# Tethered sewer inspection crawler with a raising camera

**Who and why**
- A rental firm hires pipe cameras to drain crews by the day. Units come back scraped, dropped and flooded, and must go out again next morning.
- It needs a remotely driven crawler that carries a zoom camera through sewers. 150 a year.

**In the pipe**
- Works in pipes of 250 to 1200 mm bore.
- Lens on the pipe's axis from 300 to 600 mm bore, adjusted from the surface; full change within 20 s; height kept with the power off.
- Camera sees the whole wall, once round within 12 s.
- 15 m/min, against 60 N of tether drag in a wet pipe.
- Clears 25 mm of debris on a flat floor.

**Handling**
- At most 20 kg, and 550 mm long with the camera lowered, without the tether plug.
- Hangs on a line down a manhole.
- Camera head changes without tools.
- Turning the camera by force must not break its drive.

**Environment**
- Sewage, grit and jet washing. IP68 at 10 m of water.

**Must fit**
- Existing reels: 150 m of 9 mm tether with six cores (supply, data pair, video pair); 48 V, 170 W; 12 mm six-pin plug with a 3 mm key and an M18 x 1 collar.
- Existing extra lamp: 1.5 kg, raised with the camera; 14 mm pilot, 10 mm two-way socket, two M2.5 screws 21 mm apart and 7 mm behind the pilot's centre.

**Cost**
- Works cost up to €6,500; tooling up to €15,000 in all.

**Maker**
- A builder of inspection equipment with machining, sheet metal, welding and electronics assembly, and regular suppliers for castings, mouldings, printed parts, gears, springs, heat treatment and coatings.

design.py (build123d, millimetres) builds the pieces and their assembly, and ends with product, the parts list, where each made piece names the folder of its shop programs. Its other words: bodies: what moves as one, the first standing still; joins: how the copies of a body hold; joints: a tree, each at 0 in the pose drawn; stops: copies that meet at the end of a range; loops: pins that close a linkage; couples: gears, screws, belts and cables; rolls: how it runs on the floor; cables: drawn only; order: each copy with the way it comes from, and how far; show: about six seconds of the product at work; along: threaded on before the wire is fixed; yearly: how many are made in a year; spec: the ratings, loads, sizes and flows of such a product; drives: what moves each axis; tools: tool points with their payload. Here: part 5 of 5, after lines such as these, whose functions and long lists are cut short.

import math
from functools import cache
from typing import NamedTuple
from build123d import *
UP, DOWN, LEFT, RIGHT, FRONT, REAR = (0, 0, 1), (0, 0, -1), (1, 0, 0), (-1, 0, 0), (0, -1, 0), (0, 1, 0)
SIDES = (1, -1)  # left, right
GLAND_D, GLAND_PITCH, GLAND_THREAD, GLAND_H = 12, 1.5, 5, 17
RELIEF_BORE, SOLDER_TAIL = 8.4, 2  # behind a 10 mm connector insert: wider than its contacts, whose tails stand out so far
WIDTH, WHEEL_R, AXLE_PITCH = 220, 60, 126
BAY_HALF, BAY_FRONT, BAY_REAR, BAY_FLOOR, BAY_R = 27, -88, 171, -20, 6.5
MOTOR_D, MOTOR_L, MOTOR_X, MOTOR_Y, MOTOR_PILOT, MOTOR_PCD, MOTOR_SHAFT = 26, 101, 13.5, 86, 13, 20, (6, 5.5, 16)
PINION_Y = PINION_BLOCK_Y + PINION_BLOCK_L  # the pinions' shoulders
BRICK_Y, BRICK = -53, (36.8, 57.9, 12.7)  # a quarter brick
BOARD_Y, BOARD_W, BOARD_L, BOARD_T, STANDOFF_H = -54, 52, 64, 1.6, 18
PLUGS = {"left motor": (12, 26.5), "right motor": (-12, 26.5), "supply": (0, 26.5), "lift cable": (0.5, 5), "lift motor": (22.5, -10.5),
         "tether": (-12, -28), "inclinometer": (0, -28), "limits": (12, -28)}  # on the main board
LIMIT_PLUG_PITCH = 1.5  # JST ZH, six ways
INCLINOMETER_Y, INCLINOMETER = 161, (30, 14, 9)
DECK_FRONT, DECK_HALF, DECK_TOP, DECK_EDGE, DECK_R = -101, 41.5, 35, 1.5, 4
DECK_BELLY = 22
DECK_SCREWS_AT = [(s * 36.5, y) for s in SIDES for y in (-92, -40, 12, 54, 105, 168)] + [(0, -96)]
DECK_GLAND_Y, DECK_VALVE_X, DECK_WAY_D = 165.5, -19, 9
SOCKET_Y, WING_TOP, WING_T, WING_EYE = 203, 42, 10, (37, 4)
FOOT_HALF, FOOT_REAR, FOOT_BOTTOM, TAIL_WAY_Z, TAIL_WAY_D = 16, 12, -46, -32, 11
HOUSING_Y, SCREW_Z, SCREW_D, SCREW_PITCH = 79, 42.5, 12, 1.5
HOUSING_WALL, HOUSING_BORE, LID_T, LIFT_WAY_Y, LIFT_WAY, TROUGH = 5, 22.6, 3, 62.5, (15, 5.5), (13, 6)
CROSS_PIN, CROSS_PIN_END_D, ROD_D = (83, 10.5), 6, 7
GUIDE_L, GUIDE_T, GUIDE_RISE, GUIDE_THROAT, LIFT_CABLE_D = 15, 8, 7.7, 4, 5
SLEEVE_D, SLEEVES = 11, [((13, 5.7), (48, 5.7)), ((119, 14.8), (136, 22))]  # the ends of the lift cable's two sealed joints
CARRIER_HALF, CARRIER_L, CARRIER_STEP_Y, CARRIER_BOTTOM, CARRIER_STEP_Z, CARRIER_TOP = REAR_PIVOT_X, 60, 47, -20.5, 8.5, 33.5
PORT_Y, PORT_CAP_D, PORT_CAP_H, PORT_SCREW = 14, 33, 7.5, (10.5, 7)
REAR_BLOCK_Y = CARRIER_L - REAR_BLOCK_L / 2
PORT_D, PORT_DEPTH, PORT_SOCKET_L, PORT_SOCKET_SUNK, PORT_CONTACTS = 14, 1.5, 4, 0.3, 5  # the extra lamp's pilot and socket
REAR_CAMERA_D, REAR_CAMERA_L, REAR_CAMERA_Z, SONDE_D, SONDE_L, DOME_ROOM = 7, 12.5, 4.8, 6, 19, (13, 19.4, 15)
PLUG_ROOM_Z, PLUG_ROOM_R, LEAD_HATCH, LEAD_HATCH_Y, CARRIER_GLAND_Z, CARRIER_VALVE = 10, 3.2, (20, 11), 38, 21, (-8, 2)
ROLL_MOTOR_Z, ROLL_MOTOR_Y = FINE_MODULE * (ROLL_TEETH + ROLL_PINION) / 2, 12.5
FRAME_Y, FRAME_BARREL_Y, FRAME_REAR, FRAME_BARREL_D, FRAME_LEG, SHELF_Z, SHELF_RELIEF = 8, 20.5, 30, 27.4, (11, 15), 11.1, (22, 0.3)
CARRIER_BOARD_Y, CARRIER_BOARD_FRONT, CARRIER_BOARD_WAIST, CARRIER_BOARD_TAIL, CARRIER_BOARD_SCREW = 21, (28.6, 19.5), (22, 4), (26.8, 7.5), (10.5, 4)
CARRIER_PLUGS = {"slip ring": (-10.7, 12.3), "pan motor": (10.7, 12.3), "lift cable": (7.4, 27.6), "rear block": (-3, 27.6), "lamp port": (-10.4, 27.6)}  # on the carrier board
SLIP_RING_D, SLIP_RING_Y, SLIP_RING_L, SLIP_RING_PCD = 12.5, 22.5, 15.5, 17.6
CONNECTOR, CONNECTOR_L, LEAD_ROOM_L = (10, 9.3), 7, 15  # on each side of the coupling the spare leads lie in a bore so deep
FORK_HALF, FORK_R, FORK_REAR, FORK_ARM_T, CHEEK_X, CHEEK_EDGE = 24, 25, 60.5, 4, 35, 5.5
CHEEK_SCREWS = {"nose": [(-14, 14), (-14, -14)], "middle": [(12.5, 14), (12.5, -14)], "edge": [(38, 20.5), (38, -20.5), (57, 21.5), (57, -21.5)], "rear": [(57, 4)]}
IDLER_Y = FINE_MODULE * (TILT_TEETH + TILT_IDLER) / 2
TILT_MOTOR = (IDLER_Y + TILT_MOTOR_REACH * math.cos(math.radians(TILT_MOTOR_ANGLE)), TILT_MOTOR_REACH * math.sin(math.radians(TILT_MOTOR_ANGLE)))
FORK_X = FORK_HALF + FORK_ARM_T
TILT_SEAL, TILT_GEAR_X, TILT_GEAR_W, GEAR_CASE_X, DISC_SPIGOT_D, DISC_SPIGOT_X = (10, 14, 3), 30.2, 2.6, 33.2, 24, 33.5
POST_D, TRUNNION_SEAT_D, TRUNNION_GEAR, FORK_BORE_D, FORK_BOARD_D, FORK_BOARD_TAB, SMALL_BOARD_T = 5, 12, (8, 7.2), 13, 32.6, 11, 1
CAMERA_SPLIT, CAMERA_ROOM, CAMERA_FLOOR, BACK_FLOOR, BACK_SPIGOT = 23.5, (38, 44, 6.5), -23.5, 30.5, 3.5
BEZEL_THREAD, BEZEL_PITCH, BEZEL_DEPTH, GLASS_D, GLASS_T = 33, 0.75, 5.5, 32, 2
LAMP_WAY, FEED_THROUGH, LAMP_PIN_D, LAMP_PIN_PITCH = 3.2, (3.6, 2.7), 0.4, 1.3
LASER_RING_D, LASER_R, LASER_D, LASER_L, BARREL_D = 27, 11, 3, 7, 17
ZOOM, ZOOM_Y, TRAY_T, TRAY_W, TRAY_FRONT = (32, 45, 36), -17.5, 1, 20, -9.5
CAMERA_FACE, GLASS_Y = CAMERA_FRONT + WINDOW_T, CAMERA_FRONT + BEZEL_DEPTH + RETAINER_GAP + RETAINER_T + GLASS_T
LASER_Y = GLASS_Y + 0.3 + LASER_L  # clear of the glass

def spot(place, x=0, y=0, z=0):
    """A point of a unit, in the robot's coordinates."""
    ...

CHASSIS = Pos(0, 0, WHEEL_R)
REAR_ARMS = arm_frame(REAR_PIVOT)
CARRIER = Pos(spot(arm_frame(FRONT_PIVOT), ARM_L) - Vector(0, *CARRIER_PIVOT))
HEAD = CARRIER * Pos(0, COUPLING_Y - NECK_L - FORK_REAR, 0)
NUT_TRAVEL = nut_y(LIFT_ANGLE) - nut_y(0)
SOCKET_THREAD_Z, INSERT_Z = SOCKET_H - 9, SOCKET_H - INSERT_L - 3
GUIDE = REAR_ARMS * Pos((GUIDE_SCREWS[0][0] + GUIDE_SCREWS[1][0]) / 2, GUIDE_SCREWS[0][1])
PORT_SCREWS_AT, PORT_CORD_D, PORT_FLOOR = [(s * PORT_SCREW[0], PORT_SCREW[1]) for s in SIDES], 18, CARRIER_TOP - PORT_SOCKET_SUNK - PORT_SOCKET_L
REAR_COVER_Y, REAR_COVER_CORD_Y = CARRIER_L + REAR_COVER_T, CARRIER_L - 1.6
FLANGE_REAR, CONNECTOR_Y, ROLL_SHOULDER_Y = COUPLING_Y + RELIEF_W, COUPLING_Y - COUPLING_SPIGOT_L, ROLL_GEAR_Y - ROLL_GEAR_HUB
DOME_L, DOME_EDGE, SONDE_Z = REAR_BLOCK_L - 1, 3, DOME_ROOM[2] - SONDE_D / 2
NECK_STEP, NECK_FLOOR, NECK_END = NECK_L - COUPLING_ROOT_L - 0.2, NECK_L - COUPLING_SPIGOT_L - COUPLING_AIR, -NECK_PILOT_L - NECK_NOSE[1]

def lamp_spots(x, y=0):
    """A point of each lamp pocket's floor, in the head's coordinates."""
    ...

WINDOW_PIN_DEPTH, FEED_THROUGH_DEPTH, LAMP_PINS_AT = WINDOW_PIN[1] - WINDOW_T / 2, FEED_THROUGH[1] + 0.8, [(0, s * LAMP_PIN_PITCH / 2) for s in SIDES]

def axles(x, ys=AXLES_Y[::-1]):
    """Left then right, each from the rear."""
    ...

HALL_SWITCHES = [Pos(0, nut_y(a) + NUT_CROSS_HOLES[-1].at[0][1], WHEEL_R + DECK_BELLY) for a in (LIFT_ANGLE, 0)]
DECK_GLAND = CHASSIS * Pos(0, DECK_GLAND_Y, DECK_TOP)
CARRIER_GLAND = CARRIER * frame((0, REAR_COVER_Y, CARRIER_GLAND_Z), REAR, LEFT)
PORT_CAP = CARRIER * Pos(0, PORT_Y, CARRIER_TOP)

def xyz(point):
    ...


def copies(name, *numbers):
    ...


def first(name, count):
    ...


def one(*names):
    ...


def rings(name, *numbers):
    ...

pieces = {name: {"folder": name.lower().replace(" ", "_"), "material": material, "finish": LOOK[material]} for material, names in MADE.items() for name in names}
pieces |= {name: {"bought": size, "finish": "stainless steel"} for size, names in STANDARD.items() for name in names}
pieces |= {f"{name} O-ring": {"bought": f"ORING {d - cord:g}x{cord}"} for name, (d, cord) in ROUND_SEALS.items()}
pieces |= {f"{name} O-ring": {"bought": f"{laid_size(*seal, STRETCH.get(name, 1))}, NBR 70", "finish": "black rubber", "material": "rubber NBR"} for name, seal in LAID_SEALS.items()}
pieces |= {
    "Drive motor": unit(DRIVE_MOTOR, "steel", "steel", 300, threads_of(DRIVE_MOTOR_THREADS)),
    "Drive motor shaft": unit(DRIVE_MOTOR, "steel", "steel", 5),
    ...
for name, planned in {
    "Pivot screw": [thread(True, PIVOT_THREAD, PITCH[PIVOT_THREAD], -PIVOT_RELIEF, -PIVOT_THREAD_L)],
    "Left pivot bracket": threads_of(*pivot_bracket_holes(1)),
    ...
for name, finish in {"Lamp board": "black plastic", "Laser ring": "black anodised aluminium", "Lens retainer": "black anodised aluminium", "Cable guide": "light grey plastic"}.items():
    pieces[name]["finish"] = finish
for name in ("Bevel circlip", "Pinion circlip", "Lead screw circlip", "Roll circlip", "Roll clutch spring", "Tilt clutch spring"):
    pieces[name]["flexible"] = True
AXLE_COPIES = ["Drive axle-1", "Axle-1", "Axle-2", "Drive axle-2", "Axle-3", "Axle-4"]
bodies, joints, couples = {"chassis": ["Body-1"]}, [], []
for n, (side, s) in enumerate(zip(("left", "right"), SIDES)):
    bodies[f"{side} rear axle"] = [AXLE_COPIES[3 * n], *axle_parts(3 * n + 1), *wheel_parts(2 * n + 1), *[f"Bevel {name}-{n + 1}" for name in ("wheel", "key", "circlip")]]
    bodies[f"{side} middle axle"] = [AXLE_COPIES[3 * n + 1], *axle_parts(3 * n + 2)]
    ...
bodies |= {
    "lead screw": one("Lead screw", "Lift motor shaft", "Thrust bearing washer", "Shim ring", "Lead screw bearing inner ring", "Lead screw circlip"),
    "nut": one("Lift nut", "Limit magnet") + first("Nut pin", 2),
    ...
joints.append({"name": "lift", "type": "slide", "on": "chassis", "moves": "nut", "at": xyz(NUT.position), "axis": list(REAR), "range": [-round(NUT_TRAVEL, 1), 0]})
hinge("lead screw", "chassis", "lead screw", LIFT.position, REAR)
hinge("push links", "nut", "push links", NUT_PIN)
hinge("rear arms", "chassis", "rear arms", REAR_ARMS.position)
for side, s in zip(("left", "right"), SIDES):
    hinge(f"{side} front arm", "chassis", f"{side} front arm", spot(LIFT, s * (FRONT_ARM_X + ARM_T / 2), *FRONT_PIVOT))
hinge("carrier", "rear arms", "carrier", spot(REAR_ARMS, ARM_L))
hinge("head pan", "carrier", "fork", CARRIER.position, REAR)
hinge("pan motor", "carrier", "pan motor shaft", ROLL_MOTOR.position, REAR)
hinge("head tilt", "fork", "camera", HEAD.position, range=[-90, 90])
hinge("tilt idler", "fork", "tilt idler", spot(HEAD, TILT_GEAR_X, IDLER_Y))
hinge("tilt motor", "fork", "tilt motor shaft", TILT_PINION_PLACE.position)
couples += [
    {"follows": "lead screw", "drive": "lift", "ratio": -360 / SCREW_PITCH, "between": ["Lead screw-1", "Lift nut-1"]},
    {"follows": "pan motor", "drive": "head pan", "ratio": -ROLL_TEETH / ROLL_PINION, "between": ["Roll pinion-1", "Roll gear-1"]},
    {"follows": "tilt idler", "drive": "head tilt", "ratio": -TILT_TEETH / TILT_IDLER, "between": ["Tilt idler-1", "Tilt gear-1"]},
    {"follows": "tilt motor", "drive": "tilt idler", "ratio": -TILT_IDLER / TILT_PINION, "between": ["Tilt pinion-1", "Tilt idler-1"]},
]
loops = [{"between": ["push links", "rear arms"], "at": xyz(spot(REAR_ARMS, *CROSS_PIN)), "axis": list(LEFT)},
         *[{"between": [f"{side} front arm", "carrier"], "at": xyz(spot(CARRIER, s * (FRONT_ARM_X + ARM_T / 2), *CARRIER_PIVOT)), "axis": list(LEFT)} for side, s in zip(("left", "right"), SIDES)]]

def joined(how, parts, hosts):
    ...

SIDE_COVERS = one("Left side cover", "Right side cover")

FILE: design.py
# Pivot, wheel, motor, clutch and linkage screws, lug pegs, eye bolts and the ball plunger are set with medium thread locker, which is not listed
joins = [
    *joined("press", copies("Inner axle bearing outer ring", 1, 4) + first("Idler pin", 12) + one("Pinion block stop"), ["Body-1"]),
    *joined("press", first("Axle seal", 6), SIDE_COVERS),
    *[j for name in ("Inner axle bearing inner ring", "Outer axle bearing inner ring") for j in joined("press", first(name, 6), AXLE_COPIES)],
    *joined("press", copies("Wheel key", 2, 5), AXLE_COPIES[1::3]),  # the other keys are as tight, and shut in by their hubs
    *joined("press", first("Idler bearing", 12), first("Idler gear", 12)),
    *joined("press", [c for name in ("Pinion head bearing outer ring", "Pinion tail bearing outer ring", "Motor bracket pin") for c in first(name, 2)], ["Pinion block-1"]),
    *[j for name in ("head", "tail") for j in joined("press", first(f"Pinion {name} bearing inner ring", 2), first("Bevel pinion", 2))],
    *joined("overmould", first("Tyre", 4), first("Hub", 4)),
    *joined("glue", first("Lift limit switch", 2), ["Deck-1"]),
    *joined("glue", one("Heat pad", "Carrier heat pad"), one("Heat bridge", "Carrier")),
    *joined("press", one("Lead screw seal", "Lead screw bearing outer ring"), ["Bearing block-1"]),
    ["Lead screw bearing inner ring-1", "Lead screw-1", "press"],
    *joined("press", first("Nut pin", 2), ["Lift nut-1"]),
    *[j for name in ("Nut pin bush", "Cross pin bush") for j in joined("press", first(name, 2), first("Push link", 2))],
    *[j for name in ("Rear arm", "Front arm") for j in joined("press", first(f"{name} bush", 4), first(name, 2))],
    *joined("press", one("Roll seal", "Roll bearing outer ring"), ["Front plate-1"]),
    *joined("press", one("Roll bearing inner ring", "Rear roll bearing inner ring"), ["Roll shaft-1"]),
    *joined("glue", one("Roll pinion", "Tilt pinion"), first("Head motor shaft", 2)),
    *[j for name in ("Idler post", "Tilt seal", "Tilt bearing outer ring") for j in joined("press", first(name, 2), first("Fork arm", 2))],
    *joined("press", one("Drive trunnion", "Cable trunnion") + first("Window pin", 2), ["Camera housing-1"]),
    *joined("press", first("Tilt bearing inner ring", 2), one("Drive trunnion", "Cable trunnion")),
    *joined("glue", one("Tether socket insert", "Limit magnet", "Lamp socket insert", "Head socket insert", "Slip ring rotor", "Head plug insert"),
            one("Socket shell", "Lift nut", "Carrier", "Roll shaft", "Roll shaft", "Head neck")),
    *joined("press", one("Trunnion cable bush", "Fork cable bush"), ["Cable trunnion-1", "Fork arm-2"]),
    *joined("glue", one("Rear camera", "Sonde coil"), ["Rear camera block-1"]),
    *joined("glue", first("Laser module", 2), ["Laser ring-1"]),
    *joined("glue", one("Laser ring", "Tilt magnet") + first("Lamp feed-through", 4), ["Camera housing-1"]),
]


# Cables

def via(body, place, *points):
    """Points of a cable, each with its heading, in the coordinates of a unit."""
    return [[body, xyz(spot(place, *p)), xyz((spot(place, *way) - place.position).normalized())] for p, way in points]


def cable(d, finish, *stretches):
    return {"d": d, "finish": finish, "through": [point for stretch in stretches for point in stretch]}


def in_bay(d, finish, *points):
    return cable(d, finish, via("chassis", CHASSIS, *points))


def plug(name, x=0):
    return (PLUGS[name][0] + x, BOARD_Y + PLUGS[name][1], BAY_FLOOR + STANDOFF_H + BOARD_T), DOWN


def in_carrier(d, finish, *points):
    return cable(d, finish, via("carrier", CARRIER, *points))


def carrier_plug(name):
    return (CARRIER_PLUGS[name][0], CARRIER_BOARD_Y + CARRIER_PLUGS[name][1], SHELF_Z + SMALL_BOARD_T), DOWN


def rear_plug(name, x=0):
    """Round the back of a socket that faces the rear opening, and into it."""
    (px, py, pz), _ = carrier_plug(name)
    return [((px + x, py + 6.2, pz + 4), DOWN), ((px + x, py + 3.5, pz + 1.4), (0, -1, -0.3)), ((px + x, py, pz), (0, -1, -0.5))]


def from_socket(s):
    z = WING_TOP + TAIL_WAY_Z
    return [((s * 1.5, SOCKET_Y, WING_TOP + INSERT_Z), DOWN), ((s * 1.5, SOCKET_Y, z + 10), DOWN), ((s * 1.8, SOCKET_Y - 10, z), FRONT), ((s * 3.2, BAY_REAR, z), (s * 0.12, -1, 0))]


def over_motors(x):
    return [((x, PINION_Y + 2, LANE_Z), FRONT), ((x, 0, LANE_Z), FRONT)]


def through_sleeve(ends):
    way = (ends[1][0] - ends[0][0], ends[1][1] - ends[0][1], 0)
    return [((*end, 0), way) for end in ends]


def to_fork_board(z):
    return [((-FORK_HALF + 4, TILT_MOTOR[0], z), RIGHT), ((-FORK_X + 0.5, TILT_MOTOR[0] - 0.3, z - 0.2), (-1, -0.3, -0.2)), ((-FORK_X - 3.6, TILT_MOTOR[0] - 4.2, z - 2.6), (0, -1, -0.6)),
            ((FORK_PADS_X, IDLER_Y + 10, z - 5.5), (0.7, -1, -0.6))]


LANE_Z, FLOOR_LANE_Z, BRICK_REAR, FORK_PADS_X = 16.2, BAY_FLOOR + 1.4, BRICK_Y + BRICK[1] / 2, -FORK_X - 0.5 - SMALL_BOARD_T
HALL_Y, LIFT_BEND_R = [p.position.Y for p in HALL_SWITCHES], 3 * LIFT_CABLE_D
# The lift cable has eight cores and is one service part with its two glands and plugs; it is plugged in with the carrier's rear cover slid back along it.
# It is longest with the arms raised, as drawn: as they fold, the bow behind the carrier gives up 10 mm,
# and 5 mm of that slides down through the guide, sleeves and all, into the trough on the lift housing.
# The lamps' and lasers' leads are cores of the camera cable from the fork board, drawn from the zoom camera's side
# Leads are drawn to their boards, without the plugs that mate with the boards' sockets; through glands and the head's bushes they go with their contacts crimped on, and are then clicked into their housings
cables = [
    in_bay(2.5, "red plastic", *from_socket(1), ((4.6, 156, 3), (0, -1, -0.8)), ((0, 131, FLOOR_LANE_Z), FRONT), ((0, 5, FLOOR_LANE_Z), FRONT), ((6, BRICK_REAR, -15.5), FRONT)),  # 48 V
    in_bay(2.5, "grey plastic", *from_socket(-1), ((-5.4, 145, 12), FRONT), *over_motors(-4.4), ((-12, -68, 12), FRONT), plug("tether")),  # data and video
    in_bay(2.5, "red plastic", ((-6, BRICK_REAR, -16), REAR), ((0, -12.5, -6), UP), ((0, -12.5, 3.5), UP), ((0, -20, 11), FRONT), plug("supply")),  # 24 V
    *[in_bay(2.5, "black rubber", ((s * (MOTOR_X - 2), MOTOR_Y - MOTOR_L, 8), FRONT), plug(f"{side} motor")) for side, s in zip(("left", "right"), SIDES)],
    in_bay(2.2, "black rubber", ((4.3, HOUSING_Y + LIFT_WAY_Y, SCREW_Z - 6.7), DOWN), ((4.3, HOUSING_Y + LIFT_WAY_Y, DECK_BELLY + 1.5), DOWN), ((4.3, 133, LANE_Z), FRONT), *over_motors(4.3),
           ((18, -50, 15), (0.4, -1, -0.1)), plug("lift motor")),
    in_bay(1.5, "grey plastic", ((-7.5, INCLINOMETER_Y - INCLINOMETER[1] / 2, BAY_FLOOR + 5), FRONT), ((-7.5, 138, 0), (0, -0.6, 1)), *over_motors(-7.5), ((-7, -25, 19), FRONT), ((0, -70, 13), FRONT), plug("inclinometer")),
    *[in_bay(0.9, finish, ((2 + k, HALL_Y[0] - 3, DECK_BELLY - 1.3), FRONT), ((7 + k, 0, 19.5), FRONT), ((10 + k, -66, 16), FRONT), plug("limits", (k - 1.5) * LIMIT_PLUG_PITCH))
      for k, finish in ((-1, "red plastic"), (0, "black plastic"), (1, "white plastic"))],  # upper limit switch: supply, return, signal
    *[in_bay(0.9, finish, ((4, HALL_Y[1] + k, DECK_BELLY - 1.3), LEFT), ((13 + k, -77, 12), (0.2, -0.4, -1)), plug("limits", (k + 1.5) * LIMIT_PLUG_PITCH))
      for k, finish in ((-1, "red plastic"), (0, "black plastic"), (1, "white plastic"))],  # lower limit switch
    in_bay(4, "grey plastic", ((0, DECK_GLAND_Y, DECK_TOP - GLAND_THREAD), DOWN), ((0, DECK_GLAND_Y, 27), DOWN), ((0, DECK_GLAND_Y - 14, 13), FRONT), *over_motors(0), ((0, -33, LANE_Z), FRONT), plug("lift cable")),
    cable(LIFT_CABLE_D, "#a9b8d6 plastic", via("chassis", DECK_GLAND, ((0, 0, -GLAND_THREAD), UP), ((0, 0, GLAND_H), UP), ((0, -LIFT_BEND_R, GLAND_H + LIFT_BEND_R), FRONT)),
          via("rear arms", REAR_ARMS, *through_sleeve(SLEEVES[0]), ((CROSS_PIN[0], 3.5, 0), (1, 0.03, 0)), *through_sleeve(SLEEVES[1])),
          via("rear arms", GUIDE, *[((s * GUIDE_L / 2, GUIDE_RISE, 0), LEFT) for s in (-1, 1)]),
          via("carrier", CARRIER_GLAND, ((0, 0, GLAND_H), DOWN), ((0, 0, -GLAND_THREAD), DOWN))),
    in_carrier(1.8, "grey plastic", ((0, REAR_COVER_Y - GLAND_THREAD, CARRIER_GLAND_Z), (0.4, -1, 0)), ((4.5, 54.6, 20), (1, -0.1, -0.6)), *rear_plug("lift cable")),
    in_carrier(1.5, "black rubber", ((3.4, 46, ROLL_MOTOR_Z + 2), (1, -0.8, 0)), ((9.5, 38.5, 20.5), (0.3, -1, -0.4)), carrier_plug("pan motor")),
    in_carrier(1.5, "grey plastic", ((-2, SLIP_RING_Y + SLIP_RING_L, 4.5), (-0.5, 1, 0.2)), ((-9.5, 42.3, 7), (-1, 0, 0.6)), ((-12.8, 42.2, 13), UP), ((-11.3, 37.8, 19.3), FRONT), carrier_plug("slip ring")),
    in_carrier(1.2, "white plastic", ((-PORT_CONTACTS / 2, PORT_Y, PORT_FLOOR - SOLDER_TAIL), (-0.6, 0.6, -1)), ((-5.6, 19, 24.4), (-0.4, 1, -0.3)), ((-8.5, 35, 22.5), REAR), ((-10.2, 50, 20), (0, 1, -0.3)),
               *rear_plug("lamp port")),
    in_carrier(1.2, "black rubber", ((0, REAR_BLOCK_Y + DOME_L / 2 - REAR_CAMERA_L, CARRIER_TOP + REAR_CAMERA_Z), FRONT), ((-1, 43.5, 33.5), DOWN), ((-1.8, 49.5, 25.3), (-0.1, 1, -0.1)),
               *rear_plug("rear block", 0.8)),
    *[in_carrier(0.7, finish, ((-SONDE_D / 2, y, CARRIER_TOP + SONDE_Z), (-1, 0, -1)), ((-5, y, CARRIER_TOP + 3), DOWN), ((-4.5 + pin, 49.5, 23.5), (0, 1, -0.6)), *rear_plug("rear block", pin))
      for y, pin, finish in ((REAR_BLOCK_Y - 6, -2, "red plastic"), (REAR_BLOCK_Y - 3, -1, "black plastic"))],  # sonde
    cable(3, "grey plastic", via("fork", CARRIER, ((0, SLIP_RING_Y - 7, 0), FRONT), ((0, CONNECTOR_Y + CONNECTOR_L, 0), FRONT))),
    cable(1.5, "grey plastic", via("fork", HEAD, ((0, FORK_REAR + NECK_END, 1), FRONT), ((-2, 48.5, 6), (-0.6, -0.3, 0.8)), *to_fork_board(11.8))),
    cable(1.2, "black rubber", via("fork", HEAD, ((-7, TILT_MOTOR[0], TILT_MOTOR[1] + 4), (0.2, 0, 1)), ((-6.5, TILT_MOTOR[0], 2), UP), *to_fork_board(10.2))),  # tilt motor
    cable(1.5, "grey plastic", via("fork", HEAD, ((FORK_PADS_X, IDLER_Y - 12, 0), (-0.7, -1, 0)), ((-GEAR_CASE_X + 1, 9, 0), FRONT), ((-GEAR_CASE_X + 1, 4.5, 0), FRONT), ((-FORK_X + 1, -0.7, 0), LEFT)),
          via("camera", HEAD, ((-ZOOM[0] / 2, 0, 0), LEFT))),
    *[cable(0.7, finish, via("camera", HEAD, ((math.copysign(12, x) + x - middle[0], ZOOM_Y + 10, math.copysign(ZOOM[2] / 2, z)), (0, -1, math.copysign(0.5, z))), ((x, CAMERA_FLOOR + 1, z), FRONT),
                             ((x, y + FEED_THROUGH_DEPTH + SOLDER_TAIL, z), FRONT)))
      for (_, pin), finish in zip(LAMP_PINS_AT, ("red plastic", "black plastic")) for middle, (x, y, z) in zip(lamp_spots(LAMP_WAY), lamp_spots(LAMP_WAY, pin))],  # lamps
    *[cable(0.7, finish, via("camera", HEAD, ((s * LASER_R, ZOOM_Y, z), FRONT), ((s * LASER_R, LASER_Y, z), FRONT)))
      for s in SIDES for z, finish in ((0.7, "red plastic"), (-0.7, "black plastic"))],  # lasers
]


# Order of assembly

def put(parts, way=None, travel=30, path=None):
    """way: where the parts come from; path: their moves from their place outward."""
    parts = [parts] if isinstance(parts, str) else parts
    return {"put": parts, **({"path": path} if path else {"from": xyz(way), "travel": travel} if way else {})}


def group(name, *steps):
    return {"group": name, "steps": list(steps)}


def both_sides(name, count, travel=30):
    """Like parts, the first half from the left and the second from the right."""
    return [put(first(name, count)[:count // 2], LEFT, travel), put(first(name, count)[count // 2:], RIGHT, travel)]


def key_way(k):
    return Plane(axles(0)[k - 1]).x_dir


def geared_axle(k, *more):
    """more: further steps on the bench."""
    out = LEFT if k <= 3 else RIGHT
    return [group(f"axle {k}", put(AXLE_COPIES[k - 1]), put(f"Gear key-{k}", key_way(k), 10), put(f"Axle gear-{k}", -Vector(out), 40), put(rings("Outer axle", k), out, 30), *more), put(f"@axle {k}", out, 50)]


def side_of(k, half):
    return LEFT if k <= half else RIGHT


def bushed(name, k, bushes):
    return group(f"{name.lower()} {k}", put(f"{name}-{k}"), put(bushes, -Vector(side_of(k, 1)), 10))

# The drive axles are pressed into their inner bearings while the bay is open, against a sleeve that backs the inner ring.
# The middle and front axles take both bearings on the bench, pressed by their inner rings; they slide into the body, and the side cover shuts them in.
CHASSIS_STEPS = [
    put("Body-1"),
    *[put(rings("Inner axle", k), side_of(k, 3), 20) for k in (1, 4)],
    *both_sides("Idler pin", 12, 20),
    *[step for n, s in enumerate(SIDES, 1) for step in (
        *geared_axle(3 * n - 2), put(f"Bevel key-{n}", path=[[0, 6, 0], [0, 0, 40]]), put(f"Bevel wheel-{n}", path=[[-s * 18.7, 0, 0], [0, 0, 60]]), put(f"Bevel circlip-{n}", path=[[-s * 6, 0, 0], [0, 0, 50]]))],
    put("Pinion block stop-1", UP, 60),
    group("drive motors", put("Motor bracket-1"), *[put(copies("Drive motor", k) + copies("Drive motor shaft", k), FRONT) for k in (1, 2)], put(first("Drive motor screw", 8), REAR, 20)),
    group("drive unit", put("Pinion block-1"), put(first("Motor bracket pin", 2), FRONT, 10),
          *[step for k in (1, 2) for step in (put(rings("Pinion head", k), REAR, 10), put(rings("Pinion tail", k), FRONT, 10))], put(first("Bevel pinion", 2), REAR, 25), put(first("Pinion circlip", 2), FRONT, 10),
          put("@drive motors", FRONT, 20), put(first("Motor bracket screw", 3), REAR, 25)),
    put("@drive unit", path=[[0, -7, 0], [0, 0, 60]]), put(first("Pinion block screw", 4), UP, 60),
    *[step for k in (2, 3, 5, 6) for step in geared_axle(k, put(rings("Inner axle", k), -Vector(side_of(k, 3)), 20))],
    *[step for k in range(1, 13) for step in (group(f"idler {k}", put(f"Idler gear-{k}"), put(f"Idler bearing-{k}", side_of(k, 6), 10)), put(f"@idler {k}", side_of(k, 6), 20))],
    *[step for n, (cover, out) in enumerate(zip(SIDE_COVERS, (LEFT, RIGHT))) for step in (
        group(f"side cover {n + 1}", put(cover), put(copies("Axle seal", *range(3 * n + 1, 3 * n + 4)), out, 15),
              put(f"Side cover O-ring-{n + 1}", -Vector(out), 10)), put(f"@side cover {n + 1}", out, 40))],
    *both_sides("Side cover screw", 36, 20),
    put("Left lifting lug-1", LEFT), put("Right lifting lug-1", RIGHT),
    put(copies("Lug screw", 1, 3) + ["Lug peg-1"], LEFT, 20), put(copies("Lug screw", 2, 4) + ["Lug peg-2"], RIGHT, 20),
    put(one("Converter", "Inclinometer"), UP, 60), put(first("Converter screw", 4) + first("Inclinometer screw", 2), UP, 60), put(first("Standoff", 4), UP, 60),
    put("Heat bridge-1", UP, 60), put(first("Heat bridge screw", 2) + one("Heat pad"), UP, 60),
    put("Main board-1", UP, 40), put(first("Main board screw", 4), UP, 40),
    group("tail", put("Tail block-1"), put("Socket O-ring-1", UP, 10), put("Socket shell-1", UP, 20), put("Tether socket insert-1", UP), put(first("Socket screw", 4), UP, 40),
          put(first("Tail eye bolt", 2), UP), put(first("Eye bolt nut", 2), DOWN, 10), put("Tail O-ring-1", FRONT, 10)),
    put("@tail", REAR), put(first("Tail screw", 4), REAR, 45),
]
LIFT_DRIVE_STEPS = [
    group("lead screw", put("Lead screw-1"), put("Stop ring-1", REAR, 40),
          group("bearing block", put("Bearing block-1"), put(rings("Lead screw", 1), FRONT, 15), put("Lead screw seal-1", FRONT, 10)), put("@bearing block", REAR),
          put(one("Thrust bearing race", "Thrust bearing washer"), REAR, 20), put("Shim ring-1", REAR, 20), put("Lead screw circlip-1", REAR, 10),
          put("Bearing block O-ring-1", REAR, 10)),
    group("nut", put("Lift nut-1"), put("Limit magnet-1", DOWN, 10)),
    group("lift drive", put("Lift housing-1"), put(one("Lift motor", "Lift motor shaft"), REAR, 85), put(first("Lift motor screw", 3), FRONT, 20),
          group("lift lid", put("Lift lid-1"), put("Lift lid O-ring-1", FRONT, 10)), put("@lift lid", REAR, 10), put(first("Lift lid screw", 4), REAR, 15),
          put("@lead screw", FRONT, 20), put(first("Bearing block screw", 2), FRONT), put("@nut", FRONT, 145),
          *[step for k in (1, 2) for step in (bushed("Push link", k, [f"Nut pin bush-{k}", f"Cross pin bush-{k}"]), put(f"@push link {k}", side_of(k, 1), 20))],
          *both_sides("Nut pin", 2, 15), put("Link spacer-1", FRONT), *both_sides("Link screw", 2, 15),
          put("Left pivot bracket-1", LEFT), put("Right pivot bracket-1", RIGHT), *both_sides("Long bracket screw", 2, 20), *both_sides("Short bracket screw", 4, 20), put("Lift housing O-ring-1", DOWN, 10),
          put(first("Housing top screw", 2), UP, 15)),
    group("deck", put("Deck-1"), put("@lift drive", UP, 40), put(first("Lift housing screw", 4), DOWN, 15), put("Screw block-1", FRONT), put(first("Screw block screw", 2), UP, 20),
          put(first("Lift limit switch", 2), DOWN, 10), put(one("Cable gland", "Gas valve"), UP, 20), put(first("Eye bolt", 2), REAR, 20), put("Deck O-ring-1", DOWN, 10)),
    put("@deck", UP, 40), put(first("Deck screw", len(DECK_SCREWS_AT)), UP, 20),
]
# The slip ring goes in with its rotor's leads ahead of it, out through the spigot; they are soldered to the socket insert there, and their spare 20 mm coil in the bore as it is glued in.
# Slip ring and pan motor are plugged in on the bench; the lamp socket, the rear camera and the lift cable through the rear opening, before its cover goes on.
CARRIER_STEPS = [
    group("roll shaft", put("Roll shaft-1"), put("Ring nut-1", REAR, 40)),
    group("roll frame", put("Roll frame-1"), put(one("Head motor", "Head motor shaft"), REAR, 20), put(first("Head motor screw", 2), FRONT, 15), put("Roll pinion-1", FRONT, 10)),
    group("roll drive", put("Front plate-1"), put("Roll seal-1", FRONT, 10), put(rings("Roll", 1), REAR, 10), put("@roll shaft", FRONT, 35),
          *[put(part, REAR, 25) for part in one("Roll gear", "Roll clutch spring", "Roll spacer")], put(rings("Rear roll", 1), REAR, 15), put("Roll circlip-1", REAR, 10),
          put("@roll frame", REAR, 25), put(first("Roll frame screw", 2), REAR, 20), put(one("Slip ring stator", "Slip ring rotor"), REAR), put(first("Slip ring screw", 3), REAR, 20),
          put("Head socket insert-1", FRONT, 15), put("Coupling O-ring-1", FRONT, 15), put("Carrier board-1", REAR, 40), put(first("Carrier board screw", 2), UP, 20)),
    group("rear camera", put("Rear camera block-1"), put("Sonde coil-1", DOWN, 20), put("Rear camera-1", REAR, 20)),
    group("carrier", put("Carrier-1"), put("Lamp socket insert-1", UP, 10), put("Front plate O-ring-1", FRONT, 10), put("@roll drive", FRONT, 60), put(first("Front plate screw", 4), FRONT, 20),
          put("Gas valve-3", REAR, 20), put(one("Port cap O-ring", "Rear camera O-ring", "Carrier heat pad"), UP, 10), put("Port cap-1", UP, 15), put("@rear camera", UP, 15),
          put(first("Port cap screw", 2) + first("Rear camera screw", 4), UP, 20)),
]
ARM_STEPS = [
    put("Cross pin-1", LEFT, 60),
    bushed("Rear arm", 1, copies("Rear arm bush", 1, 2)), bushed("Rear arm", 2, copies("Rear arm bush", 3, 4)),
    put("@rear arm 2", RIGHT, 20), put(["Pivot screw-3", "Cross pin screw-2"], RIGHT, 20),
    put(first("Cross rod", 2) + one("Cable guide"), LEFT, 60), put(copies("Cross rod screw", 3, 4) + copies("Cable guide screw", 3, 4), RIGHT, 20),
    put(one("Lower cable sleeve", "Upper cable sleeve"), LEFT, 60),
    put("@rear arm 1", LEFT, 20), put(["Pivot screw-1", "Cross pin screw-1", *copies("Cross rod screw", 1, 2), *copies("Cable guide screw", 1, 2)], LEFT, 20),
    put("@carrier", FRONT, 80), put("Pivot screw-2", LEFT, 20), put("Pivot screw-4", RIGHT, 20),
    *[step for k in (1, 2) for step in (bushed("Front arm", k, copies("Front arm bush", 2 * k - 1, 2 * k)), put(f"@front arm {k}", side_of(k, 1), 20), put(copies("Pivot screw", 2 * k + 3, 2 * k + 4), side_of(k, 1), 20))],
    group("rear cover", put("Rear cover-1"), put("Rear cover O-ring-1", FRONT, 10), put("Cable gland-2", REAR, 20)), put("@rear cover", REAR, 20), put(first("Rear cover screw", 4), REAR, 15),
]
# The tilt motor's lead is led through the open neck bore into the cable way, and the neck's leads after it. Both pass the right arm's bush and are plugged into the fork board
# while the right cheek is open; their spare length lies in the cable way.
HEAD_STEPS = [
    group("zoom camera", put("Camera back-1"), put("Camera back O-ring-1", FRONT, 10), put("Camera tray-1", FRONT, 20), put(first("Tray screw", 2), FRONT, 20), put("Zoom camera-1", FRONT, 60),
          put(first("Zoom camera screw", 2), DOWN, 10)),
    group("laser ring", put("Laser ring-1"), put(first("Laser module", 2), REAR, 15)),
    group("camera", put("Camera housing-1"), put("Drive trunnion-1", LEFT, 15), put(one("Cable trunnion", "Tilt magnet"), RIGHT, 15), put("Trunnion cable bush-1", RIGHT, 15), *both_sides("Tilt washer", 2, 15),
          put(first("Lamp feed-through", 4) + first("Window pin", 2), FRONT, 10), put(first("Lamp board", 4), FRONT, 10), put(first("Lamp board screw", 4), FRONT, 15), put("@laser ring", FRONT, 20),
          put(one("Lens window O-ring", "Inner window O-ring", "Outer window O-ring"), FRONT, 15), *[put(part, FRONT, 15) for part in one("Lens window", "Lens retainer", "Lamp window", "Bezel")],
          put("@zoom camera", REAR, 70), put(first("Camera back screw", 4), REAR, 25)),
    group("left fork arm", put("Fork arm-1"), put(rings("Tilt", 1), LEFT, 10), put(one("Idler post", "Tilt seal"), RIGHT, 15), put(["Head motor-2", "Head motor shaft-2"], RIGHT, 15),
          put(copies("Head motor screw", 3, 4), LEFT, 10)),
    group("right fork arm", put("Fork arm-2"), put(rings("Tilt", 2), RIGHT, 10), put(["Idler post-2", "Tilt seal-2"], LEFT, 15), put("Fork cable bush-1", RIGHT, 10)),
    group("neck", put("Head neck-1"), put("Head plug insert-1", FRONT, 15), put("Neck O-ring-1", FRONT, 10)),
    group("head", put("Fork base-1"), put("Ball plunger-1", REAR, 15), *both_sides("Fork O-ring", 2, 10), put("@left fork arm", LEFT, 45), put("@neck", REAR, 15), put(first("Neck screw", 4), REAR, 15),
          put("@camera", RIGHT, 70), put("@right fork arm", RIGHT, 15),
          *[put(part, LEFT, 15) for part in one("Tilt pinion", "Tilt idler", "Clutch plate", "Tilt gear", "Tilt clutch spring", "Clutch screw")],
          *[put(part, RIGHT, 15) for part in one("Fork board washer", "Fork board", "Fork board spacer")],
          *[step for k in (1, 2) for step in (group(f"cheek {k}", put(f"Cheek cover-{k}"), put(f"Cheek O-ring-{k}", -Vector(side_of(k, 1)), 10), put(f"Cheek disc O-ring-{k}", side_of(k, 1), 10)),
                                              put(f"@cheek {k}", side_of(k, 1), 15))],
          *[step for row, at in CHEEK_SCREWS.items() for step in both_sides(f"Cheek {row} screw", 2 * len(at), 20)], *both_sides("Cheek disc", 2, 10), *both_sides("Cheek disc screw", 2, 15),
          put("Gas valve-2", UP, 15)),
    put("@head", FRONT),
]
WHEEL_STEPS = [
    *[put(f"Wheel key-{k}", key_way(k), 10) for k in range(1, 7)],
    *[step for k in range(1, 5) for step in (group(f"wheel {k}", put(f"Hub-{k}"), put(f"Tyre-{k}", side_of(k, 2), 35)), put(f"@wheel {k}", side_of(k, 2)))],
    *both_sides("Wheel disc", 4, 15), *both_sides("Wheel screw", 4, 55),
    group("socket cap", put("Socket cap-1"), put("Socket cap gasket-1", DOWN, 20)), put("@socket cap", UP, 20),
]

product = {
    "name": "Sewer inspection crawler with camera lift",
    "yearly": 150,
    "pieces": pieces,
    "bodies": bodies,
    "joins": joins,
    "joints": joints,
    "stops": [{"joint": "lift", "at": 0, "between": ["Lift nut-1", "Stop ring-1"]}, {"joint": "lift", "at": -round(NUT_TRAVEL, 1), "between": ["Lift nut-1", "Screw block-1"]}],
    "loops": loops,
    "couples": couples,
    "rolls": {"along": list(FRONT), "wheels": [["left drive", "Tyre-1"], ["left front wheel", "Tyre-2"], ["right drive", "Tyre-3"], ["right front wheel", "Tyre-4"]]},
    "drives": [
        *[{"joint": f"{side} drive", "by": [f"Drive motor-{k}", f"Drive motor shaft-{k}"], "rated": 4.5, "peak": 7, "speed": 360} for k, side in enumerate(("left", "right"), 1)],
        {"joint": "lift", "by": ["Lift motor-1", "Lift motor shaft-1"], "rated": 320, "peak": 600, "speed": 6.2},
        {"joint": "head pan", "by": ["Head motor-1", "Head motor shaft-1"], "rated": 0.55, "peak": 0.9, "speed": 40},
        {"joint": "head tilt", "by": ["Head motor-2", "Head motor shaft-2"], "rated": 0.45, "peak": 0.75, "speed": 45},
    ],
    # The extra lamp takes the port cap's place: on its pilot, O-ring and two screws, and in the keyed socket under it.
    "tools": [{"on": "Carrier-1", "at": xyz(PORT_CAP.position), "payload_kg": 1.5}, {"on": "Lens window-1", "at": xyz(spot(HEAD, y=GLASS_Y - GLASS_T)), "payload_kg": 0}],
    # Rails
    #   48 V, 6 A: from the console, whose fuse guards it and whose latching stop button cuts it, by the tether and its keyed socket to the converter.
    #   24 V, 10 A: from the converter to the main board. Its bridges limit each wheel motor to 3.5 A and the lift motor to 1.8 A; with 1.1 A for the 12 V rail, all peaks together are 9.9 A. Its controller caps their sum below 7.1 A, less what the tether and the converter lose.
    #   12 V, 2 A: from the main board's step-down converter by the lift cable to the carrier board, and on by the slip ring and the head connector to the fork board and the zoom camera.
    #     The carrier board drives the pan motor (0.4 A peak), the sonde's tuned coil, the rear camera and the extra lamp (0.5 A); the fork board drives the tilt motor (0.4 A peak).
    #   6 to 9 V, 0.4 A: from the fork board's step-down converter to the four lamp boards; the controller dims them by trimming its feedback.
    #   3.3 V, 0.1 A: a regulator on each board, for its controller, the encoders, sensors and lasers.
    # Each motor's lead carries its encoder's four cores to the board that drives it. Limit switches and inclinometer have a plug each on the main board; neither fits the other's socket, or the tether's.
    # The carrier board picks the front or the rear camera, and the data pair ends at its RS-485 driver. Both pairs are clamped.
    # Body, carrier and head are three gas rooms, each with its valve and a 30 bar pressure sensor; they are filled to 1 bar over (1.3 when warm), and their shaft seals bear 5 bar either way.
    # The head's zeros hold through a power cut or a slipped clutch: the fork board's gravity sensor gives the roll angle, and its Hall switch sees the camera's magnet when it looks ahead.
    # The limit switches are Hall switches that see the nut's magnet through the deck a few millimetres before each stop; the encoder counts the rest. There are no brakes: the lead screw locks itself.
    "cables": cables,
    "order": CHASSIS_STEPS + LIFT_DRIVE_STEPS + CARRIER_STEPS + ARM_STEPS + HEAD_STEPS + WHEEL_STEPS,
    "show": [
        {"move": {"lift": -99}, "seconds": 1.2},
        {"light": True, "move": {"roll": 300}, "seconds": 1.5},
        {"move": {"lift": 0}, "seconds": 1.5},
        {"move": {"head tilt": -80}, "seconds": 0.7},
        {"move": {"head pan": 360}, "seconds": 2, "steady": True},
        {"move": {"head tilt": 0}, "seconds": 0.6},
    ],
    "spec": {"size": [WIDTH, None, None], "grams": 18000, "volts": 48, "watts": 170, "ip": 68},
}
